We keep hearing the same thing from the firms who build PE and PP tanks and pipework: they want a handheld plastic welding extruder that keeps up with thick seams. It melts welding rod and lays it into a preheated joint. I'd like at least 5 kg/h from 5 mm rod and 3 kg/h from 4 mm, since those are the two sizes everyone stocks. Welders work inside tanks, on either side of the seam, so it should be no longer than 900 mm and no heavier than 14 kg without its cord. It has to suit left- and right-handers. They lean on it with up to 200 N.

On site there's one 230 V, 16 A socket (blue IEC 60309, earthed) and nothing else: no compressor, no second supply. Expect plastic swarf and dust, eight-hour days, and people setting it down hot. What they hold must stay comfortable to the hand. If the preheating fails or a sensor breaks, it has to make itself safe. I don't want motors back for repair inside 1,000 hours; greasing and cleaning are fine. Customers weld different seam shapes and must be able to change over themselves. Some will also bolt it to their own carriages with M8 screws, from either side or from below.

Plan on 1,000 a year and about €2,000 to build, all in. We have our own machining, sheet metal, welding and assembly, and the usual suppliers within reach: foundries, forges, plastic and rubber moulders, printing bureaus, extruders, heat treaters, coaters, winders, ceramics and electronics houses.

## Design

**One socket has to feed everything**

The socket gives 230 V x 16 A = 3,680 W, so I share that out first. I aim for 6 kg/h to have something in hand over the 5 asked. Bringing PE to about 230 °C takes roughly 0.7 MJ/kg, so 6 kg/h needs about 1.2 kW in the melt. Two barrel heaters of 400 W give 0.8 kW and the screw's own work must supply the rest. At 400 rpm (42 rad/s), 0.4 kW is 10 Nm, and stiff, half-warm plastic will want more. I choose a 1,000 W drive.

The preheating air gets a 34.4 Ω element: 230² / 34.4 = 1,540 W. Drive, blower and control are allowed 1,310 W. The sum is 3,650 W, or 15.9 A, if the control board draws a clean sine current.

**Getting 22 Nm without the weight**

Brushes are doubtful for 1,000 hours in dust, so the motor is brushless. Could it drive the screw directly? My motor gives 2.05 Nm from a core 74 mm in diameter and 66 mm long, about 2 kg of steel and copper. Direct drive needs some eleven times that volume, over 20 kg, against a limit of 14 for the whole tool. So it is geared.

A single 11.6:1 stage with a 17-tooth pinion of module 1 needs a wheel about 200 mm across. Two stages of 17:58 need wheels of 60 mm. With equal stages the drive also returns to its own axis, so motor, gearbox and screw lie in line. The screw gets 2.05 x 11.64 x 0.94 = 22 Nm. On the output wheel that is 770 N at the teeth; over 18 mm of width, with a form factor of 0.3, the pinion's root sees about 143 MPa, or 215 at a 1.5-fold peak, within the 430 or so that case-hardened 16MnCr5 stands. Its flanks see about 860 MPa, 1,050 at the peak, against some 1,500. One tooth form serves both stages, which helps the cost.

Folding the motor back beside the barrel would save about 120 mm, but would put it next to metal at 230 °C. In line, the tool is 809 mm long, so I don't need the saving.

**Making the screw bite the rod**

The bore is 18 mm. The rear of the screw has a two-start intake thread of 14 mm lead, so 400 rpm draws 5.6 m/min: 6.3 kg/h of 5 mm rod or 4.0 kg/h of 4 mm, before slip. An inlet on each side, Ø5.6 at 45°, serves either hand. In the hardened feed sleeve two grooves grow shallower, so that the gap between groove and thread root falls from about 5.5 to 3.2 mm. Both rod sizes get pressed into the thread.

Ahead of that, the channel depth falls from 3.4 to 1.2 mm. The melting length is 238 mm, about 13 diameters. Twenty diameters would melt more evenly, but would add 122 mm and make the tool 931 mm long.

I design for 150 bar. On an 18 mm bore that is 3.8 kN of thrust, and 32 MPa of hoop stress in the Ø30 barrel. A 33 Nm peak puts 126 MPa of shear into the screw's Ø11 root. Screw and barrel are 31CrMoV9, nitrided against wear.

**A metal spine, with plastic round it**

The thrust should not reach the covers. It goes from the output shaft into a 7205 angular contact bearing, then through the gear housing's neck, which bears on a rib inside a two-part clamp. Four M6 studs carry it on to the cooling body at 47 MPa each, and four M6 screws to the barrel. The welder's 200 N on the shoe runs back along the same spine.

Gear housing, clamp and stand are A356 castings, machined only at their seats and holes. Milling them from solid would turn most of the metal into chips, 1,000 times a year. The clamp has eight M8 threads, 16 mm deep: two in each side and four underneath, which the stand shares. The stand's round bar is also the carrying handle.

Shells and rear handle are moulded in PA6-GF30 with 2.5 mm walls. Folded sheet needs no mould, but it does need brackets for switches, cord and screws, and it makes a poor grip. At this volume the mould is the cheaper way.

**Hot barrel, cool hands**

The rod must stay cold until the thread has it. A finned aluminium body surrounds the intake. Between it and the barrel lie 3 mm of mica board and a stainless ring whose neck is only 1.2 mm thick. I estimate that about 43 W still gets through, to be tested. The side grip sits on a collar that turns 256° round a slotted guard, so it serves either hand.

**Air without a compressor**

The motor's fan cannot preheat the joint, because air is needed while the screw stands still. So there is a separate blower on top, with its own brushless motor at 18,000 rpm. A Ø60 impeller runs at 57 m/s at its tip, worth 3.8 kPa at the very best; I want about 4 kPa in practice, so I use two in series. One impeller for the same pressure would be Ø85 and swell the drum from 86 to about 111 mm. The same moulded impeller is used twice.

The air passes six heating coils in a ceramic core, then a stainless duct beside the barrel to a nozzle next to the shoe. At an estimated 300 l/min, 1,540 W warms it by about 250 K, less the bare duct's loss; flow and heat at the joint are to be tested. The blower's nose, next to the heater, is PPS; the cooler housing is PA6. Filters clip into the blower's sides, and foam mats cover the shells' inlet vents.

A two-point probe watches the air 16 and 4 mm ahead of the core. The second junction belongs to a limiter that drops a relay, backed by a 240 °C thermal fuse.

**Changing the seam**

The shoe is PTFE, to which the melt doesn't stick. PTFE can't be injection moulded, so it is milled, which also suits small runs of other shapes. It is screwed to an aluminium holder that clamps on the nozzle; a catch screw in a groove stops it from being pushed off.

**Bought parts and assembly**

I buy bearings, seal, coil heaters with their thermocouples, power semiconductors, switches, plug and fasteners.

The gear housing is filled first: bearings, output shaft, seal, wheel, layshaft. The motor is built on the gear cover and closes it. Clamp, cooling body, feed sleeve and screw follow, then mica, barrel, heaters, guard and shoe. Stand, board tray and control board go on next, then the blower, built aside. The left shell and handle arrive with panel and switches fitted; the cord is wired and gripped, and the right side closes. Duct, preheat nozzle and side grip come last.

**Check against the brief**

- Output: 6.3 and 4.0 kg/h of PE before slip, or 5.9 and 3.8 of the lighter PP, against 5 and 3. To be tested.
- Length: met, 809 mm against 900.
- Mass: met as drawn, 12.2 kg without the cord against 14. The guard, cut-outs and second duct still to come must fit in the difference.
- Either hand: met for holding and feeding, with two inlets and a side grip that goes on either side. The preheat nozzle stays on the tool's right, though, so it always welds toward that side. A mirrored duct for the left has to be added, with the shoe turned half round.
- 200 N push: small beside the spine's 3.8 kN as long as it runs along the tool; leaning sideways bends the barrel and is to be tested. It enters through the moulded rear handle, though, and that is to be tested, drops included; some inside corners there remain sharp and must be rounded. A push on the side grip is held by the friction of its stud alone, which is to be tested too. The collar has to be screwed fast, with a thread on each side for the grip; that costs the swing, but the grip can't point down any more.
- One 16 A socket: 15.9 A by sum, which leaves almost nothing. A 33 Nm peak at 400 rpm is 1.4 kW at the screw alone, over the 1,310 W allowed, so the control must then slow the screw or throttle a heater. The supply circuit and its radio emissions are to be tested.
- Dust: filters, mats and a closed blower motor are there; eight-hour running is to be tested.
- Setting down hot: it rests on the stand's bar and the handle's heel, with the hot end raised, as long as the side grip doesn't point down; its balance is to be tested.
- Cool grips: to be tested. Barrel, duct and shoe stay bare and hot, which I accepted for reach and sight of the seam. Only the shoe and the preheat nozzle beside it have to: barrel, duct and the blower's heater tube need a perforated guard, which shares the free 1.8 kg with the other additions.
- Safe on failure: to be tested. The limiter also reads a second thermocouple in each barrel heater, but the control's response isn't in the model yet: it must cut the heat and stop the screw when the air fails or a sensor breaks. The limiter's and fuse's temperatures are calculated, and the barrel's flange has no cut-out of its own. Each barrel heater needs one on its jacket, in its own supply, as the flange hardly feels the front one; the temperature is to be found by test.
- 1,000 hours: no brushes to wear, and the 7205, rated at about 15 kN and loaded with 0.57 x 3.8 = 2.2, lasts some 13,000; the rest is to be tested.
- Seam change: partly met. The shoe changes with hand tools, but so far only the one for fillet seams is designed. Shoes for butt and lap seams have to be designed for the same holder.
- M8 mounting: met, from both sides, and from below once the stand is off. A side plate larger than the clamp's cheek needs a spacer, as the shells stand 1 mm proud beside it and up to 8 mm at the work lights.
- €2,000: not costed. Equal gear stages, castings, mouldings, the shared impeller and bought heaters serve it. The screw works against it: I estimate four hours to mill its channels, and whirling would be far quicker. So it has to be whirled, and the whole tool costed.

One more weak spot: the front heater's tail runs bare and unclipped over the rear heater's jacket. It carries 230 V, so it must be clipped down.

The model that follows has none of this yet. All of it has to be done before release, the left-hand duct and the other shoes included.

design.py (build123d, millimetres) builds the pieces and their assembly, and ends with product, the parts list, where each made piece names the folder of its shop programs. Its other words: bodies: what moves as one, the first standing still; joins: how the copies of a body hold; joints: a tree, each at 0 in the pose drawn; after: joints that move first; holds_by: the pair that keeps a setting, or hand, or load; lifted: off the floor for this move; couples: gears, screws, belts and cables; cables: drawn only; order: each copy with the way it comes from, and how far; show: about six seconds of the product at work; stands: false if it is held, hung or bolted down; comes_out: pulls right out; along: threaded on before the wire is fixed; tube: a soft hose that may be pinched shut; yearly: how many are made in a year; spec: the ratings, loads, sizes and flows of such a product; drives: what moves each axis; tools: tool points with their payload; harnesses: wires and cables with their ends, holds and runs, cut to length. Part 1 of 6:

FILE: design.py
"""Handheld plastic extrusion welder, 6 kg/h, 230 V 3680 W."""

from collections import namedtuple
from functools import cache
from math import acos, asin, cos, degrees, hypot, pi, radians, sin, sqrt, tan

from build123d import *

# Stations (_X) count from the rear of the handle, heights (_Z) from the screw axis; +y is the tool's left.
# Round pieces are built along their own z, which points forward; their x points left and their y up.

LENGTH = 809
AXIS_HEIGHT = 140
PRESS = 0.02  # interference of a pressed seat
SHRINK = 0.08  # of aluminium on a steel core that runs warm
BEARING_FIT = 0.012  # a shaft seat m5
SLIP = 0.04  # play of a spigot
GAP = 0.2  # between mouldings
CAST_STOCK = 1.5  # on the machined faces of castings
CAST_FILLET = 2
PITCHES = {3: 0.5, 4: 0.7, 5: 0.8, 6: 1, 8: 1.25, 10: 1.5}
TAP_RUN_OUT = 2  # pitches of core hole under a thread

# Body: side outlines (x, z), and the corners (x, y, z) that its facets run through
WALL = 2.5
DRAFT = 2
HALF_WIDTH = 53
EAR_WIDTH = 61
GRIP_HALF_WIDTH = 16
FIELD_DEPTH = 1.2
LIP, TONGUE = 1.2, 1.5  # where the halves lap
LAP_Y = 18  # from here outward the handle laps under the shell
CORNER_RADIUS, POST_RADIUS, ROOT_RADIUS, CREASE_RADIUS = 1.2, 0.8, 0.6, 0.3  # inside the mouldings: between walls, round posts, along ribs, and where a post has no room
SLOPE = 14  # of the shell's top and the blower
PANEL_SLOPE = 8
CREST_X, CREST_Z = 194.5, 116.5
BELLY_Z = -68
NOSE_X = 398


def top_line(x):
    """The point of the body's top at station x."""
    return x, CREST_Z - abs(x - CREST_X) * tan(radians(SLOPE if x > CREST_X else PANEL_SLOPE))


THUMB_REST, THUMB_TOP, THUMB_RADIUS = (26, 72), top_line(64), 30
THUMB_CROWN, HORN_RADIUS, HEEL_RADIUS, GRIP_RADIUS = 7, 24, 15, 10.5
BODY_SIDE = [(-4, 66.5), THUMB_REST, THUMB_TOP, top_line(CREST_X), top_line(NOSE_X), (NOSE_X, BELLY_Z),
             (229, BELLY_Z), (183, -79), (160, -94), (80, -94), (70, 55), (16, 55)]
LOOP_SIDE = [(16.5, 63), (110, 63), (178, -62), (182, -80), (165, -98), (121, -104), (67, -101), (-1.5, -48)]
LOOP_OPENING = [(55, 56), (92.5, 56), (83, -65), (75, -69), (30.5, -41)]
EAR_SIDE = [(335, 70), (NOSE_X, 63), (NOSE_X, 36), (335, 46)]
SEAM = [(226, 114.5), (207, 91.5), (162, 82), (114, 56), (105, -52), (153, -70.5), (183, -77), (190, -82)]
FIELD = [(188.5, -9), (195, 60), (200, 70), (236, 76.5), (341, 53.5), (345, 44), (294, -38.5), (230.5, -32)]
FIELD_BEVELS = [1.8, 1.8, 0.6, 0.4, 0.2, 0.6, 1.2, 1.2]  # run of each edge over its depth
HIP, HEEL, KEEL, ANKLE = (114, 43.8, 56), (105, 33, -52), (153, 28, -70.5), (85.5, 17, -68)
SHOULDER_REAR, SHOULDER, SHOULDER_FRONT = (182, HALF_WIDTH, 54.5), (228, HALF_WIDTH, 68.5), (347, HALF_WIDTH, 44)
NAPE, CROWN, BROW, TEMPLE = (207, 39, 91.5), (195, 34.5, 114.5), (80, 35.5, 97), (342, 38, 62)
FLANK, FLANK_LOW, JAW = (171.5, 46.5, -20), (209.5, 51, -38.5), (338, HALF_WIDTH, -51)
BELLY_REAR, BELLY_FRONT, CHIN = (229, 17.5, BELLY_Z), (284, 23, BELLY_Z), (336, 46, BELLY_Z)
HORN, CHEEK, NECK, EAR_TIP = (27, 22, 69), (80, 38.3, 82), (162, 39.9, 82), (376, 57, 57)
BODY_CUTS = [  # each cut takes what lies outside all of its facets
    [(HIP, HEEL, SHOULDER_REAR)],
    [(HIP, SHOULDER_REAR, NECK), (BROW, CROWN, NAPE)],
    [(NECK, SHOULDER, NAPE), (BROW, CROWN, NAPE)],
    [(SHOULDER, SHOULDER_FRONT, NAPE), (NAPE, CROWN, TEMPLE)],
    [(HEEL, FLANK, KEEL), (FLANK, FLANK_LOW, KEEL)],
    [(FLANK_LOW, BELLY_REAR, KEEL), (FLANK_LOW, JAW, BELLY_FRONT), (JAW, CHIN, BELLY_FRONT)],
    [(HEEL, KEEL, ANKLE)],
    [(HIP, HEEL, ANKLE), (HIP, CHEEK, (92, 20, 55)), (HORN, CHEEK, (54, 15, 54))],
    [(HORN, (0, 14.5, 66), (28, 21, 55)), (HORN, BROW, CHEEK)],
]
EAR_CUTS = [
    [(SHOULDER_FRONT, (NOSE_X, 60, 36), (NOSE_X, 59.5, 57))],
    [(SHOULDER_FRONT, TEMPLE, EAR_TIP)],
    [(TEMPLE, (NOSE_X, 34, 63), EAR_TIP)],
]
SHELL_CORNERS = [(300, 32, 87), (227, 48, -39), (290, 50, -45), (343, 50, -57), (320, 37, -64),  # top and belly
                 (395, 16, 63), (394, 35, 61), (394, 47, 57), (394, 57, 48), (394, 51, 41), (383, 55, 55), (375, 54, 44), (351, 49, 48)]  # nose and ear
HANDLE_CORNERS = [(50, 27, 81), (136, 33, 105), (98, 38, 70), (37, 14, 8), (95, 9, -100), (142, 9, -98)]  # top, cheek, grip and lower bar
HANDLE_SCREWS = [(32, 0, 39.5), (15, 0, -39), (74, 0, -91), (73, 17, 80), (202, 20, 102)]  # y: where the posts of both halves meet
KEEL_SCREW = (157, 15, -60)
SHELL_SCREWS = [(127, 26, 25.5), KEEL_SCREW, (343, 19, 68)]
FRAME_SCREWS = [(329, -17.5), (383, 30)]
SCREW_SEAT, PILOT_DEPTH, POST_DS = 7, 13, {1: 8, -1: 10.6}  # the left posts take the threads, the right ones the heads
EYE_YS, EYE_WALL = (30, 18.5), 3  # where the handle's eyes begin, round the shell's two rear posts
RIB, RIB_DRAFT, CRADLE_XS, SHELF_Z = 1, 0.6, (178, 221, 254), 42.6
SHELF_EDGE = [(CRADLE_XS[-1] - 2, 27), (275.7, 27), (275.7, 36), (296.5, 36), (298, 35.4), (308.3, 35.1), (308.4, 21), (310, 19.8), (334, 19)]  # round tray and gearbox
REAR_SEAL, REAR_SEAL_THICKNESS = [(0, -66), (19.5, -65.5), (50.5, -42), (50.5, 42), (27, 42), (27, 44), (0, 44)], 5  # its left half
FRONT_SEAL = [(0, -66.3), (44.2, -64.8), (48.8, -52), (51.3, -49.5), (51.3, -22), (42.5, -22), (42.5, -13), (51.3, -13), (51.3, 18), (50.3, 22), (50.3, 44), (0, 44)]
FRONT_SEAL_THICKNESS, FRONT_SEAL_BORE, SEAL_GRIP = 3, 65, 0.3
TOP_VENT_X, TOP_VENT_COUNT, TOP_VENT_PITCH, BELLY_VENT_X, BELLY_VENT_PITCH = 299, 5, 10, 312, 8
TOP_MAT_AT, TOP_MAT = (19.5, 13.6), (49, 27)
INLET_VENT_AT, OUTLET_VENT_AT, VENT_HEIGHT, SCOOP_LENGTH, SCOOP_DEPTH = (136, -22.5), (289, -36), 12, 21, 1.2
FRAME_HALF_WIDTH, FRAME_THREAD = 42, 11  # where the shells bear on gear housing and clamp
VENT_MAT, VENT_MAT_THICKNESS = [(6, 82), (6, 47), (24, 47), (24, 14), (34, 14), (34, 82)], 3  # forward and down from the hip
LIGHT_X, LIGHT_Y, LIGHT_Z, LIGHT_HOLE = 390, 51.5, 48, 5.1

# Controls
PANEL_X, PANEL_LENGTH, PANEL_WIDTH, PANEL_CORNER = 133, 94, 58, 6
PANEL_SINK, PANEL_FLANGE_SINK, PANEL_BACK = 2, 4.1, 5.8
KEYS = [(u, 17.5) for u in (-2, 14.5, 31)] + [(-26, v) for v in (-17.5, 0, 17.5)]
KEY_SIZE, KEY_PROUD = (11, 13), 1
SWITCH_HEIGHT, KEY_PLAY, KEY_SHEET, KEY_WEB, KEY_WEB_WIDTH = 2.5, 0.4, 1, 0.3, 1.5
KEY_MAT = [(-35, -26.8), (-17, -26.8), (-17, 8.7), (41, 8.7), (41, 16), (39, 18), (39, 26.8), (-35, 26.8)]
KEY_FEET = [*((u, v) for u in (-33.5, -18.5) for v in (-24.5, -8.75, 8.75, 24.5)), *((u, v) for u in (-10.25, 6.25, 22.75) for v in (10.5, 24.5)), (39.4, 11)]
WINDOW_AT, WINDOW_SIZE, DISPLAY_SIZE = (14.5, -8.5), (43, 32), (46, 34, 5)
PANEL_POSTS = [(u, v) for u in (-42, 42) for v in (-21, 21)]
DISPLAY_BOARD_SINK = 11
BOARD_THICKNESS = 1.6
BUTTON_ALONG, BUTTON_TRAVEL, BUTTON_SEAT = 19, 2, 4
KNOB_Z, ROCKER_Z, ROCKER_SWING, ROCKER_SINK, ROCKER_POCKET = 18, -17, 24, 4.5, (35, 29)
CORD_D, CORD_EXIT, CORD_RISE, SLEEVE_D, SLEEVE_LENGTH = 11, (175, -87), 3, 15, 124  # the cord is H07RN-F 3G2.5
SLEEVE_BORE = CORD_D + 0.8
CORD_GRIP_AT, CORD_GRIP_PITCH, CORD_SQUEEZE = (122, -86), 20, 1.2
BOARD_X, BOARD_HALF = 114, [(-4, 30), (0, 34), (14, 39.5), (62, 47), (154, 47)]  # places on board and tray count from BOARD_X
BOARD_POSTS = [(15, -33.5), (15, 33.5), (108, 1.1), (148, -41.5), (148, 41.5)]
INVERTERS, INVERTER_SIZE, INVERTER_SCREW_PITCH, INVERTER_ROWS = [(47, 24.4), (97, 24.4)], (44.4, 22, 5.4), 39, 25.2
TRIACS, BRIDGE_AT, BOOST_DIODE_AT, BOOST_SWITCH_AT = [(110, -15 - 11.2 * k) for k in range(3)], (47.5, -39.5), (62, -30.3), (72, -41)  # their screws
TRIAC_TAB, FULL_PACK_TAB, BRIDGE_HEIGHT, BRIDGE_HOLE, KEY_WAY_D = 1.3, 2.6, 3.5, 1.5, 6.5
TO220_LEGS, BRIDGE_LEGS = [(18.5, -2.54), (14.5, 0), (18.5, 2.54)], [(17.3, 5.08 * (k - 1.5)) for k in range(4)]  # along and aside from the screw
SINK_X, SINK_LENGTH, SINK_YS, SINK_BASE, SINK_FIN = 100, 68, (29.5, 46), 5, 1.6
SINK_FINS, SINK_SCREWS = [(35.2, 9), (40.2, 15), (45.2, 21)], [(-11, -37.7), (31, -37.7)]  # a fin's place and its depth under the tray
TRAY_Z, TRAY_THICKNESS, TRAY_SETBACK, TRAY_FLANGE, TRAY_FLANGE_WIDTH, STANDOFF_LENGTH = 43, 2, 6, 35, 58, 10
TRAY_LIP, REAR_TIE_X, FRONT_TIE_X, TIE_PITCH, TIE_SLOT = 20, 127, 286, 9, (6, 3)  # cable ties go round the bars between slots
EARTH_X, TRAY_RIB_Z, TRAY_PLAY = 138, 50, 0.5
TRAY_SCREWS, BONDINGS, TRAY_THREAD = [(y, 63) for y in (-4, 20)], [(y, 63) for y in (-14, -23, 6)], 8  # barrel, heater tube and blower motor are earthed each by itself
RING_THICKNESS, LOCK_WASHER = 0.8, 0.5  # under each earth screw
EARTH_STACK = RING_THICKNESS + LOCK_WASHER

# Drive motor: brushless, nine coils and six buried magnets, on a 380 V link, 1000 W at 4700 rpm
SHIELD_X, MOTOR_X, STACK_X, BAFFLE_X, FAN_X = 154, 162, 180, 261, 264
MOTOR_FRAME, MOTOR_FRAME_RADIUS, MOTOR_FRAME_WALL, MOTOR_LEG = 80, 22, 4, 26
MOTOR_CIRCLE, MOTOR_SPIGOT, MOTOR_THREAD, TIE_ROD, PINION_HOLE = 80.5, 2, 8.5, 138, 22
STACK_LENGTH, STATOR_D, STATOR_BORE, AIR_GAP = 66, 74, 40, 0.5
STATOR_PIN_X, STATOR_PIN_D, STATOR_PIN_LENGTH = 205, 3, 6
BYPASS_X, BYPASS_YS, BYPASS_D = 250, (-15, -5, 5, 15), 7
Slots = namedtuple("Slots", "teeth tooth_width floor_d top_d mouth")
SLOTS = Slots(9, 6.5, 66, 43.6, 2.5)
SLOT_COAT, PHASE_GAP, INSULATOR, INSULATOR_HEIGHT, WINDING_END = 0.25, 0.8, 2, 10, 12
POLES, MAGNET_SECTION, MAGNET_CIRCLE, GLUE_LINE = 6, (3, 14.5), 31, 0.05
ROTOR_SEAT, ROTOR_FLAT, FAN_SEAT, SENSOR_SEAT, BALANCE_RING_D, BALANCE_RING = 10, 9.2, 11.6, 6, 38, 4
FAN_D, FAN_BLADE_HEIGHT, FAN_DISC, FAN_EYE, BAFFLE = 68, 7.5, 1.5, 48, 2
SHIELD_HOLE, SHIELD_WINDOW, WAVE_WASHER = 12, (53, 13, 42), 0.6  # window: circle, width, arc
SENSOR_MAGNET_D, SENSOR_MAGNET, HALL_POST, HALL_THREAD, HALL_CIRCLE, HALL_BOARD = 20, 4, 7, 8, 44, (54, 30)
SENSOR_RECESS_D = SENSOR_MAGNET_D + 3  # the sensor magnet runs 1 clear of its floor

# Gearbox: two like spur stages, 11.64 to 1
MODULE, PINION_TEETH, WHEEL_TEETH, BACKLASH = 1, 17, 58, 0.08
STAGE = WHEEL_TEETH / PINION_TEETH
LAY_Z = MODULE * (PINION_TEETH + WHEEL_TEETH) / 2
COVER_X, GEARBOX_X, GEAR_FLOOR_X, NECK_X, NECK_END_X = 276, 288, 322, 335, 381
FIRST_WHEEL_X, FIRST_WIDTH, OUTPUT_WHEEL_X, OUTPUT_WIDTH = 290, 10, 302, 18
GEAR_ROOM_D, GEARBOX_D, NECK_D, NECK_GROOVE_D, NECK_GROOVE_WIDTH, NECK_CORE_D = 65, 72, 62, 56, 9, 30
GEARBOX_EARS = [(y, -40) for y in (-18, 18)] + [(y, 62) for y in (-33, 33)]
GEARBOX_DOWELS = [(y, LAY_Z / 2) for y in (-32, 32)]
EAR_THICKNESS, SPOT_FACE_D, DOWEL_D, DOWEL_DEPTH, DOWEL_SLOT = 8, 11, 4, 6, 5
NECK_PIN_X, NECK_PIN_D, NECK_PIN_DEPTH, NIPPLE_SEAT_D = 353, 6, 7, 11
THRUST_X, SEAL_BORE, SEAL_WIDTH = 358, 32, 7
FIRST_SEAT, FIRST_KEY, FIRST_HOLES = 12, (4, 8, 2.5, 1.8), (11, 35)  # keys to DIN 6885: width, length, depth in shaft and in hub; holes: size, circle
OUTPUT_SEAT, OUTPUT_KEY, OUTPUT_HOLES, OUTPUT_HUB_D, HUB_FILLET = 18, (6, 14, 3.5, 2.8), (9, 39), 26.5, 0.8
PINION_WIDTH = FIRST_WIDTH + 2
RELIEF, RELIEF_WIDTH, CENTRE_HOLE = 0.4, 1.5, 3  # of ground shafts
BEARINGS = {"625": (5, 8.5, 16, 5), "608": (8, 12.5, 22, 7), "6000": (10, 15.1, 26, 8), "6001": (12, 17.1, 28, 8), "6004": (20, 27, 42, 12), "7205": (25, 33.6, 52, 15)}
SOCKET_FLATS, SOCKET_RADIUS, SOCKET_DEPTH, SOCKET_PILOT, SHAFT_END_X = 13, 3.2, 20, 12, 386
SHANK_D, SHANK_FLATS = 14.8, SOCKET_FLATS - 0.12
SCREW_RPM, MOTOR_TORQUE, GEAR_EFFICIENCY = 400, 2.05, 0.94

# Clamp, cooling body and feed
CLAMP_X, CLAMP_TOP_Z, COOLER_X = 336, 42, 400
CLAMP_BOLTS = [(370, -40), (347, 48)]
CLAMP_BOLT_SEAT_Y, CLAMP_BOLT_THREAD, CLAMP_SPLIT, CLAMP_DRAFT, GROOVE_DRAFT, CHEEK_Y = 20, 23, 0.25, 1, 3, HALF_WIDTH - 1
MOUNT_THREAD, TIE_THREAD, BRACKET_THREAD, COOLER_SPIGOT = 16, 13, 10, 36
STAND_SCREWS = [(x, y) for x in (346, 364) for y in (-28, 28)]
SIDE_MOUNTS = [(385, 11), (383, -41)]
BRACKET_SCREWS = [(388, y) for y in (-14, 14)]
FIN_D, FIN_COUNT, FIN_PITCH, FIN_THICKNESS = 80, 9, 6.5, 3
LEAD_WAY_Y, LEAD_WAY_Z, LEAD_WAY_D, LEAD_TUBE_WALL = 5, 30.5, 8, 0.5  # one way for each heater
LEAD_TUBE_LENGTH, LEAD_TUBE_MITRE, EARTH_WAY, EARTH_WAY_D = 68.5, 60, (-14, 28.5), 3.5
TIE_CIRCLE, TIE_SEAT_X, STUB_RING_X, COOLER_END_X = 60, 464, 488, 501
INLET_X, INLET_Y, INLET_D, INLET_ANGLE, INLET_MOUTH, INLET_DEPTH = 425, 39, 5.6, 45, 10, 43
FIN_ROOT = [(INLET_Y, -8), (INLET_Y, 8), (10, 19), (-10, 19), (-INLET_Y, 8), (-INLET_Y, -8), (-10, -19), (10, -19)]
STUB_D, STUB_WAIST_D, TIE_STUD, GUARD_THREAD = 71.9, 42, 85, 7
ROD_D, ROD_LENGTH, ROD_FEED, BEAD_LENGTH = 5, 110, 28, 50
SLEEVE_X, FEED_SLEEVE_D, FEED_PIN_CIRCLE, FEED_PIN_D, FEED_PIN_DEPTH = 456, 32, 25, 3, 6
FEED_GROOVE, FEED_TAPER = [(5, -2.7), (12, -2.7), (12, -0.6), (11.7, 0), (12, 0.6), (12, 2.7), (5, 2.7)], 3.3
GUARD_X, GUARD_END_X, GUARD_D, GUARD_BORE = 455, 518, 78, 72
GUARD_SLOT_X, GUARD_SLOT_WIDTH, GUARD_SLOT_ARC, GUARD_SLOT_CIRCLE, GUARD_SLOT_END_D = 507, 5, 46, 85, 20
GUARD_SCREWS = [(x, angle) for x in (459.5, 497) for angle in (16, 164)]
COLLAR_X, COLLAR_WIDTH, COLLAR_D, COLLAR_BOSS_Y = 464, 41, 85.5, 58
COLLAR_BORE, COLLAR_BOSS, KEY_HOLE = GUARD_D + 0.2, 22, 6
SIDE_GRIP_X, SIDE_GRIP_Y, SIDE_GRIP_LENGTH, STUD_LENGTH = 481, 61, 130, 40
GRIP_FLANGE_D, GRIP_FLANGE_AT = 56, 5
HANDLE_RISE = 38  # above level, until the grip meets the blower

# Screw, barrel and shoe
BORE, FLIGHT_PLAY, FEED_ROOT, METER_ROOT, MELT_LEAD = 18, 0.2, 11, 15.4, 18
INTAKE_ROOT, INTAKE_LEAD, INTAKE_TURNS = 13, 14, 4
INTAKE_CHANNEL, MELT_CHANNEL = (3.2, 60, 2.7), (14, 30, 4)  # width of the floor, angle between the flanks, and their height
SHANK_X, INTAKE_X, FLIGHT_X, SCREW_TIP_X = SHAFT_END_X - SOCKET_DEPTH + 1, 444, 504, 742
COMPRESSION_X, METERING_X = 565, 675
BARREL_X, BARREL_END_X, BARREL_D = 504, 751, 30
BARREL_FLANGE_D, BARREL_FLANGE, BARREL_SPIGOT, BARREL_CIRCLE, BARREL_FILLET = 59, 6, 3, 48, 1.5
BARREL_FLAT_Z, BARREL_EARTH_AT = 25.5, (-23.5, 0)  # on the barrel's flange
HEAT_BREAK, HEAT_BREAK_BORE = BARREL_X - COOLER_END_X, 38
THROAT_RING, THROAT_PLAY, THROAT_BORE, THROAT_NECK_D, THROAT_RIM = 4.8, 0.2, 20.4, 22.8, 1.5
HEATER_XS, HEATER_LENGTH, HEATER_D, JACKET_THICKNESS = (519, 637), 114, 34.4, 0.8
END_RING = 3
TAIL_D = 2.5
TAIL_ROOT_Z, POTTING_X, POTTING_LENGTH = 15.8, 476, 25
JACKET_D = HEATER_D + 2 * JACKET_THICKNESS
LUG_PITCH, LUG_WIDTH, LUG_GAP, LUG_DROP, LUG_HOLE, STRAP_FLAT = 41.5, 11, 8, 24, 4.5, 1.2
LUG_PLACES = [HEATER_LENGTH / 2 + k * LUG_PITCH for k in (-1, 0, 1)]
NOZZLE_THREAD, NOZZLE_DEPTH, NOZZLE_NOSE_D, MELT_D = 22, 12, 18, 8
HOLDER_X, HOLDER_PLATE, SHOE_X, HOLDER_EAR = 755, 6, 771, (-21.5, 5)
NOZZLE_PITCH, NOZZLE_RELIEF_D, THREAD_RELIEF, NOZZLE_FLATS, SHOE_SPIGOT_D, SHOE_SPIGOT = 1.5, 19.7, 3, 27, 12, 5
HOLDER_OUTLINE = [(-26.5, -16.5), (22, -16.5), (32, -9), (32, 9), (22, 16.5), (-26.5, 16.5)]
HOLDER_HUB_D, HOLDER_EAR_WIDTH, HOLDER_SLIT = 32, 22, 1.5
HOLDER_INSERT_D, HOLDER_INSERT = 6.04, 10  # EG M5 to DIN 8140
CATCH_GROOVE_D, CATCH_GROOVE, CATCH_LENGTH, CATCH_DOG = 15, 4, 10, (3.5, 2.5)
SHOE_RIGHT, SHOE_LEFT, SHOE_FILLET, SOLE_X = -25, 50, 3, 801.5
SHOE_SECTION = [(16, 0), (16, 9), (23, 14), (23, 16.5), (1.5, LENGTH - SHOE_X)]  # half height, station
BEAD_WIDTH, BEAD_DEPTH = 14, 2
SHOE_SCREWS, SHOE_SCREW_SINK, SHOE_INSERT_D, SHOE_INSERT = [(y, z) for y in (-13.5, 23) for z in (-8, 8)], 7.5, 8, 14

# Blower; its stations (_S) count along its own axis from the rear cap
BLOWER_REAR = (301, 132.5)
CAN_D, DRUM_D, SHOULDER_S, DRUM_S, DRUM_SEAM_S, NOSE_S, NOSE_D, NOSE_RADIUS = 59, 86, 84, 97, 129, 174, 66, 125
END_WIDTH, END_BEVEL, END_RADIUS = 42, 28, 9
NOSE_SCREW_CIRCLE, NOSE_SCREW_S = 76, 145
BLEED_X, BLEED_SIZE = 11, (4, 2.5)  # two notches blow cold air on the cooling fins
BLOWER_MOTOR_S, CARRIER_S, GUIDE_S, STAGE_D, EYE_D = 85, 94.5, 113, 70, 34
EARTH_LEAD_S, MOTOR_LEAD_S, HEATER_LEAD_S = 69, 74.5, 103
IMPELLER_SS, IMPELLER_D, IMPELLER_HUB, BLADE_HEIGHT, BLOWER_SHAFT_D, BLOWER_FLAT = (97.5, 116), 60, 11, 7, 5, 4.6
IMPELLER_SPACER_D, IMPELLER_THREAD, IMPELLER_THREAD_LENGTH = 8, 4, 7.5
GRILLE_S, GRILLE_SIZE, GRILLE_HOLES, GRILLE_PITCH, GRILLE_BAR, LATCH_AT, LATCH_WIDTH = 32, (34.6, 15.6), (11, 4), 3, 0.7, 21.2, 5
GRILLE_SEAT, GRILLE_FACE, GRILLE_LEDGE, GRILLE_WALL, GRILLE_CUP, BARB, GATE_TAB = 27.1, 1, 1, 0.8, 3, 0.7, (3.5, 5.5)
REAR_BARB_AT, LATCH_BARB_AT, FILTER_AT, FILTER_THICKNESS = 25.4, 26.8, 23, 3  # like the seat, from the blower's axis
SADDLE_S, SADDLE_END_S, SADDLE_LENGTH, SADDLE_WIDTH, SADDLE_RAKE = 75, 94, 37, 42, 42
SADDLE_SEAT, SADDLE_LAND = 8, 25
BLOWER_LUG, BRACKET_THICKNESS = (419.5, 51.5), 1.5
BRACKET_PLATE = [(382, -18), (399, -18), (408, -4.5), (BLOWER_LUG[0], -4.5), (BLOWER_LUG[0], 4.5), (408, 4.5), (399, 18), (382, 18)]
FORK_GAP, FORK_LENGTH, FORK_TOP_Z, FORK_RADIUS = 12, 12, 56, 4
TUBE_D, TUBE_WALL, TUBE_END_S, TUBE_CIRCLE, GASKET, TUBE_FLANGE = 50, 1, 263, 58, 1.6, 1.5
TUBE_LENGTH, TUBE_MOUTH, CUP_RADIUS = TUBE_END_S - TUBE_WALL - NOSE_S - GASKET - TUBE_FLANGE, 38, 3
GASKET_FREE, TUBE_STOP_D, MICA_D, MICA_WALL = 2, 6.8, 47.4, 0.6
ELEMENT_S, ELEMENT_LENGTH, ELEMENT_D, COIL_CIRCLE = 179, 76, 45.4, 30
MICA_LENGTH, SPRING_ROOM = TUBE_LENGTH + TUBE_FLANGE, TUBE_END_S - TUBE_WALL - ELEMENT_S - ELEMENT_LENGTH
SPRING_D, SPRING_BORE, SPRING_STRIP, SPRING_TURNS, SPRING_WAVES = 45, 38, 0.45, 3, 4
SPIDER_HUB_D, ELEMENT_SOCKET_D, SOCKET_FLOOR = 23, 19, 3
PRONGS, PROBE_AT = [(x, -1.5) for x in (5.5, -5.5)], (0, 7)  # the probe keeps 6.5 from the live contacts
COIL_D, COIL_WIRE, COIL_PITCH, COIL_TURNS, LINK_WIRE, LINK_LEG, LINK_RADIUS = 10.4, 0.7, 1.4, 50, 1.2, 7, 1.8  # six coils in series, 34.4 ohms
COIL_LENGTH = COIL_TURNS * COIL_PITCH + COIL_WIRE
CONTACT_S, CONTACT_D, CONTACT_LENGTH, CONTACT_TAIL_D, CONTACT_BODY, CONTACT_BORE = ELEMENT_S - 0.5, 5, 21, 2.5, 14, 12
FINGERS_D, CONTACT_SLIT, CONTACT_GRIP = 4.2, 0.5, 0.1
CLIP_AT, CLIP_GROOVE_D, CLIP_GROOVE, CLIP_D, CLIP = -CONTACT_BODY - SOCKET_FLOOR, 1.9, 0.7, 4.5, 0.5  # DIN 6799
PRONG_D, PRONG_LENGTH, PRONG_TIP_D, PRONG_TAPER = 3, 20, 2.2, 6
PROBE_S, PROBE_D, PROBE_LENGTH, CERAMIC_PLAY, FUSE_LEAD_D, FUSE_LENGTH = 161, 2, 110, 0.3, 1, 21
DUCT_COLLAR_S, CAP_S, CAP_END_S, COLLAR_LUG_DROP, RISER_LIFT = 235, 247, 275, 32, 3
CAP_BORE = TUBE_D + 0.6
COLLAR_LUG_S = (DUCT_COLLAR_S + CAP_S) / 2
DUCT_D, DUCT_WALL, DUCT_Y, DUCT_KNEE_X, DUCT_END_X = 22, 1, -42, 640, 730
DUCT_CLAMP_X, DUCT_CLAMP_THICKNESS, DUCT_CLAMP_SCREW_Y, DUCT_CLAMP_SEAT, DUCT_CLAMP_RIM = 675, 8, -24.5, 12, 4
PREHEAT_X, PREHEAT_THROAT_X, PREHEAT_END_X, PREHEAT_SCREW_X = 711, 756, 792, 722

# Blower motor: brushless and sensorless, six coils round a ring magnet of four poles, on the 380 V link, 100 W
BLOWER_RPM, BLOWER_POLES = 18000, 4
BLOWER_CASE_D, BLOWER_END_WALL, BLOWER_END_ROOM, BLOWER_SHAFT_HOLE, BLOWER_LEAD_HOLE, BLOWER_MOTOR_CIRCLE = 39, 7, 9, 12, 5, 24
BLOWER_STACK, BLOWER_STATOR_D, BLOWER_STATOR_BORE, BLOWER_WINDING_END = 28, 36, 17, 7
BLOWER_SLOTS, BLOWER_EARTH_AT = Slots(6, 4.5, 31, 19.2, 1.8), (13, 0)
BLOWER_RING = [(14, 0), (14, 4), (7.5, 4), (7.5, BLOWER_END_ROOM)]

# Stand
STAND_BAR, STAND_BAR_D, STAND_HALF_WIDTH, STAND_PAD = (425.5, -126), 28, 60, 6
HOOK_AT, HOOK_Y, HOOK_SIZE, HOOK_LEAN, HOOK_TWIST, HOOK_HOLE = (365, -82), -48.5, (35, 22), 16, 20, 9

CORD_STOP_AT, CORD_STOP_WAY, CORD_STOP_LENGTH, CORD_STOP_EYE = (343, -28, -92), (4, -9, -1.8), 18, 8
CORD_LOOP_AT, CORD_LOOP_D = (316, -48, -92), 78  # as wide as the cord needs to bend
HANK_AT, HANK_D, HANK_TURNS, HANK_PITCH = (370, 160), 160, 4, CORD_D + 0.4
STRAP_ANGLES, STRAP_WIDTH, STRAP_THICKNESS = (100, 205), 16, 1.5  # two straps bind the coil
PLUG_AT, PLUG_WAY = (502, 208, 27 - AXIS_HEIGHT), (2, -1, 0)


# Places

FORWARD, BACK, LEFT, RIGHT, UP, DOWN = (1, 0, 0), (-1, 0, 0), (0, 1, 0), (0, -1, 0), (0, 0, 1), (0, 0, -1)
ON_BASE = (Align.CENTER, Align.CENTER, Align.MIN)
TOOL = Pos(0, 0, AXIS_HEIGHT)


def station(x, y=0, z=0):
    """The plane across the tool at x, looking forward."""
    return Plane((x, y, z), x_dir=LEFT, z_dir=FORWARD)


def side_plane(y):
    """The plane at y on which side outlines (x, z) are drawn."""
    return Plane.XZ.offset(-y)


def face_plane(start, end, along):
    """The plane on the edge of a side outline from start to end, with its origin so far along the edge."""
    way = Vector(end[0] - start[0], 0, end[1] - start[1]).normalized()
    return Plane(Vector(start[0], 0, start[1]) + way * along, x_dir=way, z_dir=way.cross(Vector(LEFT)))


def polar(diameter, count, start=0):
    return [(diameter / 2 * cos(radians(start + 360 * k / count)), diameter / 2 * sin(radians(start + 360 * k / count))) for k in range(count)]


BLOWER = Plane((BLOWER_REAR[0], 0, BLOWER_REAR[1]), x_dir=LEFT, z_dir=(cos(radians(SLOPE)), 0, -sin(radians(SLOPE))))
BLOWER_HEIGHT = (BLOWER_REAR[1] - top_line(BLOWER_REAR[0])[1]) * cos(radians(SLOPE))  # of its axis over the shell
PANEL = face_plane(top_line(PANEL_X), top_line(CREST_X), 0)
TOP_VENTS = face_plane(top_line(TOP_VENT_X), top_line(NOSE_X), 0)
BUTTON = face_plane(THUMB_REST, THUMB_TOP, BUTTON_ALONG)
KNOB, ROCKER = (face_plane(LOOP_OPENING[2], LOOP_OPENING[1], z - LOOP_OPENING[2][1]).offset(-sink) for z, sink in ((KNOB_Z, 0), (ROCKER_Z, ROCKER_SINK)))
SLEEVE = Plane((CORD_EXIT[0], 0, CORD_EXIT[1]), x_dir=LEFT, z_dir=(cos(radians(CORD_RISE)), 0, sin(radians(CORD_RISE))))
RISER_START, DUCT_KNEE = BLOWER.from_local_coords((0, RISER_LIFT, CAP_END_S)), Vector(DUCT_KNEE_X, DUCT_Y, 0)
RISER = Plane(RISER_START, x_dir=(DUCT_KNEE - RISER_START).cross(Vector(FORWARD)), z_dir=DUCT_KNEE - RISER_START)
MITRE = Plane(DUCT_KNEE, z_dir=RISER.z_dir + Vector(FORWARD))
HOOK = Plane(Pos(HOOK_AT[0], HOOK_Y, HOOK_AT[1]) * Rot(0, 90 + HOOK_LEAN, 0) * Rot(HOOK_TWIST, 0, 0))
HOOK_EYE = HOOK.from_local_coords(Vector(HOOK_SIZE[0] - HOOK_SIZE[1] / 2, 0) + polar(HOOK_SIZE[1], 1, 45)[0])
CORD_STOP = Plane(CORD_STOP_AT, x_dir=Vector(CORD_STOP_WAY).cross(HOOK_EYE - CORD_STOP_AT), z_dir=CORD_STOP_WAY)
CORD_LOOP = [Vector(CORD_LOOP_AT) + polar(CORD_LOOP_D, 1, angle)[0] for angle in range(165, 360, 30)]
PLUG = Plane(PLUG_AT, x_dir=Vector(UP).cross(Vector(PLUG_WAY)), z_dir=PLUG_WAY)
STRAP_PASSES = [360 * turn + angle for turn in range(HANK_TURNS + 1) for angle in STRAP_ANGLES]
INLET_WAY = Vector(cos(radians(INLET_ANGLE)), -sin(radians(INLET_ANGLE)), 0)


def hank(angle):
    """Across the coiled cord, which lies level between its two straps and climbs over the rest of each turn."""
    turns, past_straps = divmod(max(angle - STRAP_ANGLES[1], 0), 360)
    height = STRAP_THICKNESS + CORD_D / 2 + HANK_PITCH * (turns + min(past_straps / (STRAP_PASSES[2] - STRAP_PASSES[1]), 1))
    centre = Vector(*HANK_AT, height - AXIS_HEIGHT) + polar(HANK_D, 1, angle)[0]
    return Plane(centre, x_dir=UP, z_dir=polar(2, 1, angle + 90)[0])


def seen_from(frame, plane):
    """The plane in the coordinates of a piece that is built on frame."""
    return Plane(frame.location.inverse() * plane.location)


# Sketches and features that many pieces share

def outline(points, plane=Plane.XY, radius=0):
    with BuildSketch(plane) as sketch:
        turn = sum(a[0] * b[1] - a[1] * b[0] for a, b in zip(points, [*points[1:], points[0]]))
        Polygon(*(points if turn > 0 else points[::-1]), align=None)
        if radius:
            fillet(sketch.vertices(), radius)
    return sketch.sketch


def shrunk(points, by):
    """A clockwise outline with its edges moved inward: by one distance, or by one for each edge."""
    by = by if isinstance(by, list) else [by] * len(points)
    normals = [Vector(b[1] - a[1], a[0] - b[0]).normalized() for a, b in zip(points, [*points[1:], points[0]])]
    corners = []
    for k, (x, z) in enumerate(points):
        m, n = normals[k - 1], normals[k]
        cross = m.X * n.Y - m.Y * n.X
        corners.append((x + (by[k - 1] * n.Y - by[k] * m.Y) / cross, z + (by[k] * m.X - by[k - 1] * n.X) / cross))
    return corners


def is_kink(sketch, corner):
    """Whether the two edges of a sketch that meet in a vertex do so at an angle."""
    point = corner.center()
    ways = [edge % end for edge in sketch.edges() for end in (0, 1) if (edge @ end - point).length < 1e-4]
    return ways[0].cross(ways[1]).length > 0.05


def across(points, y0, y1, mode=Mode.ADD, radius=0):
    """Extrudes a side outline from y0 to y1."""
    return extrude(outline(points, side_plane(y0), radius), y1 - y0, dir=LEFT, mode=mode)


def upward(points, z0, z1, mode=Mode.ADD, radius=0):
    """Extrudes an outline from z0 to z1."""
    return extrude(outline(points, Plane.XY.offset(z0), radius), z1 - z0, dir=UP, mode=mode)


def turned(profile, mode=Mode.ADD):
    """Revolves a profile of (diameter, z) about z; it is closed along the axis, and a third number rounds a corner."""
    with BuildSketch(Plane.XZ) as section:
        add(outline([(0, profile[0][1]), *((d / 2, z) for d, z, *_ in profile if d), (0, profile[-1][1])]))
        for d, z, radius in (corner for corner in profile if len(corner) == 3):
            fillet(section.vertices().sort_by_distance((d / 2, z))[0], radius)
    return revolve(section.sketch, Axis.Z, mode=mode)


def boss(d, at, way, length, end_d=None, mode=Mode.ADD):
    plane = Plane(at, z_dir=way)
    add(Solid.make_cone(d / 2, end_d / 2, length, plane) if end_d else Solid.make_cylinder(d / 2, length, plane), mode=mode)


def drill(d, at, way, depth, end_d=None):
    boss(d, at, way, depth, end_d, Mode.SUBTRACT)


def holes(d, places, z0, z1):
    """Holes along z at places (x, y)."""
    add([Solid.make_cylinder(d / 2, z1 - z0, Plane((x, y, z0))) for x, y in places], mode=Mode.SUBTRACT)


def drilled(d, mouths, way, depth, tapped=False):
    """Blind holes with the drill's point; under a thread the core hole runs on."""
    core, end = (round(d - PITCHES[d], 1), depth + TAP_RUN_OUT * PITCHES[d]) if tapped else (d, depth)
    with BuildPart(mode=Mode.PRIVATE) as hole:
        turned([(d, 0), (d, depth), *([(core, depth), (core, end)] if tapped else []), (0, end + core / 2 * tan(radians(20)))])
    add([Plane(mouth, z_dir=way).location * hole.part for mouth in mouths], mode=Mode.SUBTRACT)


def lean(height, draft=DRAFT):
    """How far a drafted wall leans over its height."""
    return height * tan(radians(draft))


def block(xs, ys, zs, mode=Mode.ADD, on=Plane.XY):
    corner, size = zip(*((min(span), abs(span[1] - span[0])) for span in (xs, ys, zs)))
    add(on.location * Solid.make_box(*size, Plane(corner)), mode=mode)


def wedge(xs, ys, zs, mode=Mode.ADD, on=Plane.XY, draft=1):
    """A block with draft along y: a rib grows toward its root, a slot narrows toward its end."""
    grow = lean(ys[1] - ys[0], draft) * (-1 if mode == Mode.SUBTRACT else 1)
    corners = [(xs[0], zs[0]), (xs[0], zs[1]), (xs[1], zs[1]), (xs[1], zs[0])]
    loft([on.location * outline(shrunk(corners, -by), side_plane(y)) for y, by in zip(ys, (0, grow))], ruled=True, mode=mode)


def pad(size, radius, z0, z1, places=((0, 0),), mode=Mode.ADD, on=Plane.XY, draft=0):
    """Rounded rectangles at places (x, y), extruded from z0 to z1."""
    with BuildSketch(on.offset(z0)) as sketch:
        with Locations(*places):
            RectangleRounded(*size, radius)
    return extrude(sketch.sketch, z1 - z0, taper=draft, mode=mode)


def footed(shape, plane, radius=CAST_FILLET):
    """The shape on a wide slab that ends at the plane, with a fillet round its foot."""
    with BuildPart() as part:
        add(shape)
        block((-LENGTH, LENGTH), (-LENGTH, LENGTH), (-LENGTH, 0), on=plane)
        fillet([edge for face in part.faces() for wire in face.inner_wires() for edge in wire.edges()], radius)
    return part.part


def ring(outside, inside, length):
    with BuildPart() as part:
        with BuildSketch():
            Circle(outside / 2)
            Circle(inside / 2, mode=Mode.SUBTRACT)
        extrude(amount=length)
    return part.part


def groove(d, z, width):
    """Turns the piece down to d, from z over a width to either side."""
    add(ring(d + 60, d, abs(width)).moved(Pos(0, 0, min(z, z + width))), mode=Mode.SUBTRACT)


def flatted(d, over_flat, z):
    """A round section with one flat."""
    with BuildSketch(Plane.XY.offset(z)) as sketch:
        Circle(d / 2)
        with Locations((over_flat, 0)):
            Rectangle(d, d, mode=Mode.SUBTRACT)
    return sketch.sketch


def gear_outline(teeth, z=0):
    """Involute teeth of 20 degrees, the first on +x."""
    pitch = MODULE * teeth / 2
    base, tip, root = pitch * cos(radians(20)), pitch + MODULE, pitch - 1.25 * MODULE
    start = max(base, root)

    def flank_point(r, tooth, hand):
        pressure = acos(base / max(r, base))
        half = (pi * MODULE / 2 - BACKLASH) / (2 * pitch) + tan(radians(20)) - radians(20) - tan(pressure) + pressure
        angle = 2 * pi * tooth / teeth + hand * half
        return r * cos(angle), r * sin(angle)

    with BuildSketch(Plane.XY.offset(z)) as sketch:
        edges = []
        for k in range(teeth):
            for hand in (-1, 1):
                edges.append(Edge.make_three_point_arc(*(flank_point(r, k, hand) for r in (start, pitch, tip))))
                if root < base:
                    edges.append(Edge.make_line(flank_point(root, k, hand), flank_point(base, k, hand)))
            edges.append(Edge.make_line(flank_point(tip, k, -1), flank_point(tip, k, 1)))
            edges.append(Edge.make_line(flank_point(root, k, 1), flank_point(root, k + 1, -1)))
        make_face(edges)
    return sketch.sketch


def keyway(width, length, floor, z):
    """A round-ended keyseat on the +x side of a shaft, with its middle at z."""
    with BuildSketch(Plane.YZ.offset(floor)) as sketch:
        with Locations((0, z)):
            SlotOverall(length, width, rotation=90)
    return sketch.sketch


# Body: the left half of the outer form, and the same form moved inward for walls, laps and recesses

def facet(corners, inset):
    a, b, c = map(Vector, corners)
    normal = (b - a).cross(c - a).normalized()
    normal = normal if normal.Y > 0 else -normal
    return Plane(a - normal * inset, z_dir=normal)


def offcut(facets, inset):
    with BuildPart() as part:
        block((-20, NOSE_X + 20), (-5, EAR_WIDTH + 10), (-130, 130))
        for corners in facets:
            split(bisect_by=facet(corners, inset), keep=Keep.TOP)
    return part.part


def faceted(side, half_width, cuts, inset, corner=None, radius=0, crowned=None):
    """A side outline drawn out with draft, with one face crowned, one corner rounded and its facets cut."""
    height = half_width - inset
    with BuildPart() as part:
        across(shrunk(side, inset), 0, height)
        draft(part.faces().filter_by(Plane.XZ, reverse=True), Plane.ZX, DRAFT)
        if crowned:
            draft(part.faces().filter_by(Plane.XZ, reverse=True).sort_by_distance(crowned)[0], Plane.ZX, THUMB_CROWN)
        if corner:
            fillet(part.edges().sort_by_distance((corner[0], height / 2, corner[1]))[0], radius - inset)
        for facets in cuts:
            add(offcut(facets, inset), mode=Mode.SUBTRACT)
    return part.part


@cache
def grip_loop(inset):
    """The slab of the D-handle: round behind the grip and at its heel, bevelled along its underside."""
    edge, land = shrunk(LOOP_SIDE, 0.5), shrunk(LOOP_SIDE, 11)
    bevels = [[((edge[k][0], 11, edge[k][1]), (edge[k + 1][0], 11, edge[k + 1][1]), (land[k][0], GRIP_HALF_WIDTH, land[k][1]))] for k in (4, 5)]
    with BuildPart() as part:
        add(faceted(LOOP_SIDE, GRIP_HALF_WIDTH, [], inset, LOOP_SIDE[-1], HEEL_RADIUS))
        fillet(part.faces().sort_by(Axis.Y)[-1].edges().sort_by(Axis.X)[:3], GRIP_RADIUS - inset)
        for facets in bevels:
            add(offcut(facets, inset), mode=Mode.SUBTRACT)
    return part.part


@cache
def body_form(inset=0):
    flares = [(0, [0] * 5), (8, [0.3] * 5), (13, [0.6, 0.8, 1, 1.5, 1.8]), (17, [1, 1.5, 2, 4, 5.5]), (HALF_WIDTH, [2, 3, 3, 5, 6.5])]
    with BuildPart() as part:
        add(faceted(BODY_SIDE, HALF_WIDTH, BODY_CUTS, inset, THUMB_TOP, THUMB_RADIUS, BUTTON.origin))
        with BuildPart(mode=Mode.SUBTRACT):  # the horn's tip is round
            block((-10, HORN_RADIUS / 2), (-1, HALF_WIDTH), (50, 80))
            drill(2 * (HORN_RADIUS - inset), (HORN_RADIUS, 0, 50), UP, 30)
        add(faceted(EAR_SIDE, EAR_WIDTH, EAR_CUTS, inset))
        add(grip_loop(inset))
        loft([outline(shrunk(LOOP_OPENING, [-inset - f for f in flare]), side_plane(y - 0.3 * inset * (y > 0))) for y, flare in flares], ruled=True, mode=Mode.SUBTRACT)
    return part.part


def body_room(corners, inset=WALL):
    """The room inside the walls, rounded along the edge that runs by each of the corners; the rounds stop short of the crest."""
    with BuildPart() as crest:
        block((CREST_X - 3, CREST_X + 3), (0, HALF_WIDTH), (CREST_Z - 10, CREST_Z))
        add(body_form(inset), mode=Mode.INTERSECT)
    with BuildPart() as part:
        add(body_form(inset))
        add(crest.part, mode=Mode.SUBTRACT)
        fillet([part.edges().sort_by_distance(place)[0] for place in corners], CORNER_RADIUS)
        add(crest.part)
    return part.part


def layer(points, outer, inner, y0=0):
    """What lies between two depths under the skin, within a side outline."""
    with BuildPart() as part:
        across(points, y0, EAR_WIDTH + 5)
        add(body_form(outer), mode=Mode.INTERSECT)
        add(body_form(inner), mode=Mode.SUBTRACT)
    return part.part


def handle_side(grown=0):
    """All that lies behind the seam between handle and shell."""
    return shrunk([*SEAM, (190, -125), (-20, -125), (-20, 130), (226, 130)], -grown)


def behind_seam():
    with BuildPart() as part:
        across(handle_side(), 0, EAR_WIDTH)
        draft(part.faces().filter_by(Plane.XZ, reverse=True), Plane.ZX, RIB_DRAFT)
    return part.part


def posts(tips, d):
    """Drafted posts from their tips out to the wall."""
    with BuildPart() as part:
        for tip in tips:
            boss(d, tip, LEFT, 2 * HALF_WIDTH, d + 2)
        with BuildPart(mode=Mode.INTERSECT):
            add(body_form(WALL - 0.6))
            block((-10, NOSE_X), (-HALF_WIDTH, 0), (-130, 130))
    return part.part

def ribs(boxes, on=Plane.XY):
    """Ribs that end in the wall."""
    with BuildPart() as part:
        for box in boxes:
            wedge(*box, on=on, draft=RIB_DRAFT)
        add(body_form(WALL - 0.6), mode=Mode.INTERSECT)
    return part.part


def seam_band(outer, inner):
    """The strip of the middle plane between two depths under the skin."""
    wide, narrow = (Sketch(body_form(depth).faces().filter_by(Plane.XZ).group_by(Axis.Y)[0]) for depth in (outer, inner))
    return wide - narrow


def post_tips(screws, hand):
    """Where the posts of a half end, as seen in the left one."""
    return [Vector(x, hand * y, z) for x, y, z in screws]


def screwed_half(blank, screws, hand):
    """The left half takes the tongue and the screws' threads, the right half the rebate and their heads."""
    tips = post_tips(screws, hand)
    with BuildPart() as part:
        add(blank)
        if hand > 0:
            rim = Sketch(blank.faces().filter_by(Plane.XZ).filter_by_position(Axis.Y, -0.01, 0.01))
            extrude((seam_band(LIP + GAP, WALL) & rim).faces(), TONGUE, dir=RIGHT)
            for tip in tips:
                drill(12, tip, RIGHT, tip.Y + 2)
        else:
            extrude(seam_band(LIP, 2 * WALL).faces(), TONGUE + GAP, dir=LEFT, mode=Mode.SUBTRACT)
        for screw, tip in zip(screws, tips):
            add(posts([tip], POST_DS[hand]))
            fillet(part.edges(Select.NEW), CREASE_RADIUS if screw == KEEL_SCREW else POST_RADIUS)
        if hand > 0:
            for tip in tips:
                drill(2.9, tip, LEFT, PILOT_DEPTH, 2.65)
        else:
            for tip in tips:
                drill(4, tip, LEFT, SCREW_SEAT, 3.8)
                drill(7.2, tip + (0, SCREW_SEAT, 0), LEFT, 2 * HALF_WIDTH, 9.1)
            mirror(about=Plane.XZ, mode=Mode.REPLACE)
    return part.part


def vent(x, z, slant, width):
    return [(x, z), (x + slant * VENT_HEIGHT, z + VENT_HEIGHT), (x + slant * VENT_HEIGHT + width, z + VENT_HEIGHT), (x + width, z)]


def scoop(corners):
    """A ramp that sinks into the shell's rear facet toward the front edge of an outline."""
    skin = facet(BODY_CUTS[0][0], 0)
    floor = [skin.intersect(Axis((x, 0, z), LEFT)) - (0, depth, 0) for (x, z), depth in zip(corners, (0, 0, SCOOP_DEPTH))]
    with BuildPart() as part:
        across(shrunk(corners, [-1, 0, 0, 0]), 30, EAR_WIDTH)
        split(bisect_by=facet(floor, 0), keep=Keep.TOP)
    return part.part


def seam_slots():
    """Openings across the shells' seam: the skin's plane at the middle of each, half its length and half its width.
    They are the top vents, the belly's vents, and the holes for the blower's saddle and its heater's leads."""
    top = [(face_plane(top_line(TOP_VENT_X), top_line(NOSE_X), k * TOP_VENT_PITCH), 1.6, 22) for k in range(TOP_VENT_COUNT)]
    belly = [(face_plane((BELLY_VENT_X, BELLY_Z), (0, BELLY_Z), -1.75 - k * BELLY_VENT_PITCH), 1.75, 19 + 3 * k) for k in range(3)]
    seat = [(Plane(BLOWER.from_local_coords((0, -BLOWER_HEIGHT, s)), x_dir=BLOWER.z_dir, z_dir=BLOWER.y_dir), *size)
            for s, *size in ((SADDLE_S, 11.4, 12 + GAP), (HEATER_LEAD_S - 1.5, 7.5, 7))]
    return top + belly + seat


def drum_hollow():
    """The hollow in the shells under the blower's drum; its rear wall has draft."""
    start = BLOWER.offset(SADDLE_END_S).origin
    with BuildPart() as part:
        boss(DRUM_D + GAP, start - BLOWER.z_dir, BLOWER.z_dir, 40)
        split(bisect_by=Plane(start, z_dir=BLOWER.z_dir + Vector(RIGHT) * lean(1, 1)), keep=Keep.TOP)
    return part.part


def motor_cradle():
    """Ribs round the motor, slotted for the tray's edge and its heat sink.
    The foremost backs the rear air seal; from it to the front seal a shelf roofs the fan's outlet."""
    with BuildPart() as part:
        add(ribs([((x, x + RIB), (TONGUE + 0.5, HALF_WIDTH), (BELLY_Z, top)) for x, top in zip(CRADLE_XS, (TRAY_RIB_Z, TRAY_RIB_Z, SHELF_Z - RIB / 2))]))
        extrude(station(MOTOR_X).location * frame_section(-GAP), FRAME_LENGTH, mode=Mode.SUBTRACT)
        block((MOTOR_X, COVER_X), (0, 29), (0, TRAY_Z), Mode.SUBTRACT)
        with BuildPart():
            add(ribs([((CRADLE_XS[-1] + RIB / 2, CLAMP_X - FRONT_SEAL_THICKNESS + SEAL_GRIP), (SHELF_EDGE[-1][1] - 1, HALF_WIDTH), (SHELF_Z - RIB, SHELF_Z))]))
            upward([(SHELF_EDGE[0][0], 0), *SHELF_EDGE, (SHELF_EDGE[-1][0], 0)], 0, TRAY_RIB_Z, Mode.SUBTRACT)
        under_tray, edge = (MOTOR_X, CRADLE_XS[-1] - 5), BOARD_HALF[-1][1]
        wedge(under_tray, (0, edge - 3), (MOTOR_FRAME / 2 - 0.5, TRAY_RIB_Z + 5), Mode.SUBTRACT)
        wedge((BOARD_X + SINK_X - SINK_LENGTH / 2, under_tray[1]), (SINK_YS[0] - 1, SINK_YS[1] + 0.5), (TRAY_Z - SINK_FINS[-1][1] - TRAY_PLAY, TRAY_Z + 1), Mode.SUBTRACT)
        wedge(under_tray, (edge - 4, edge + 0.5), (TRAY_Z - TRAY_PLAY, TRAY_Z + TRAY_THICKNESS + TRAY_PLAY), Mode.SUBTRACT)
        wedge((MOTOR_X, COVER_X), (0, 22), (-MOTOR_FRAME / 2 - 1, 0), Mode.SUBTRACT)
    return part.part
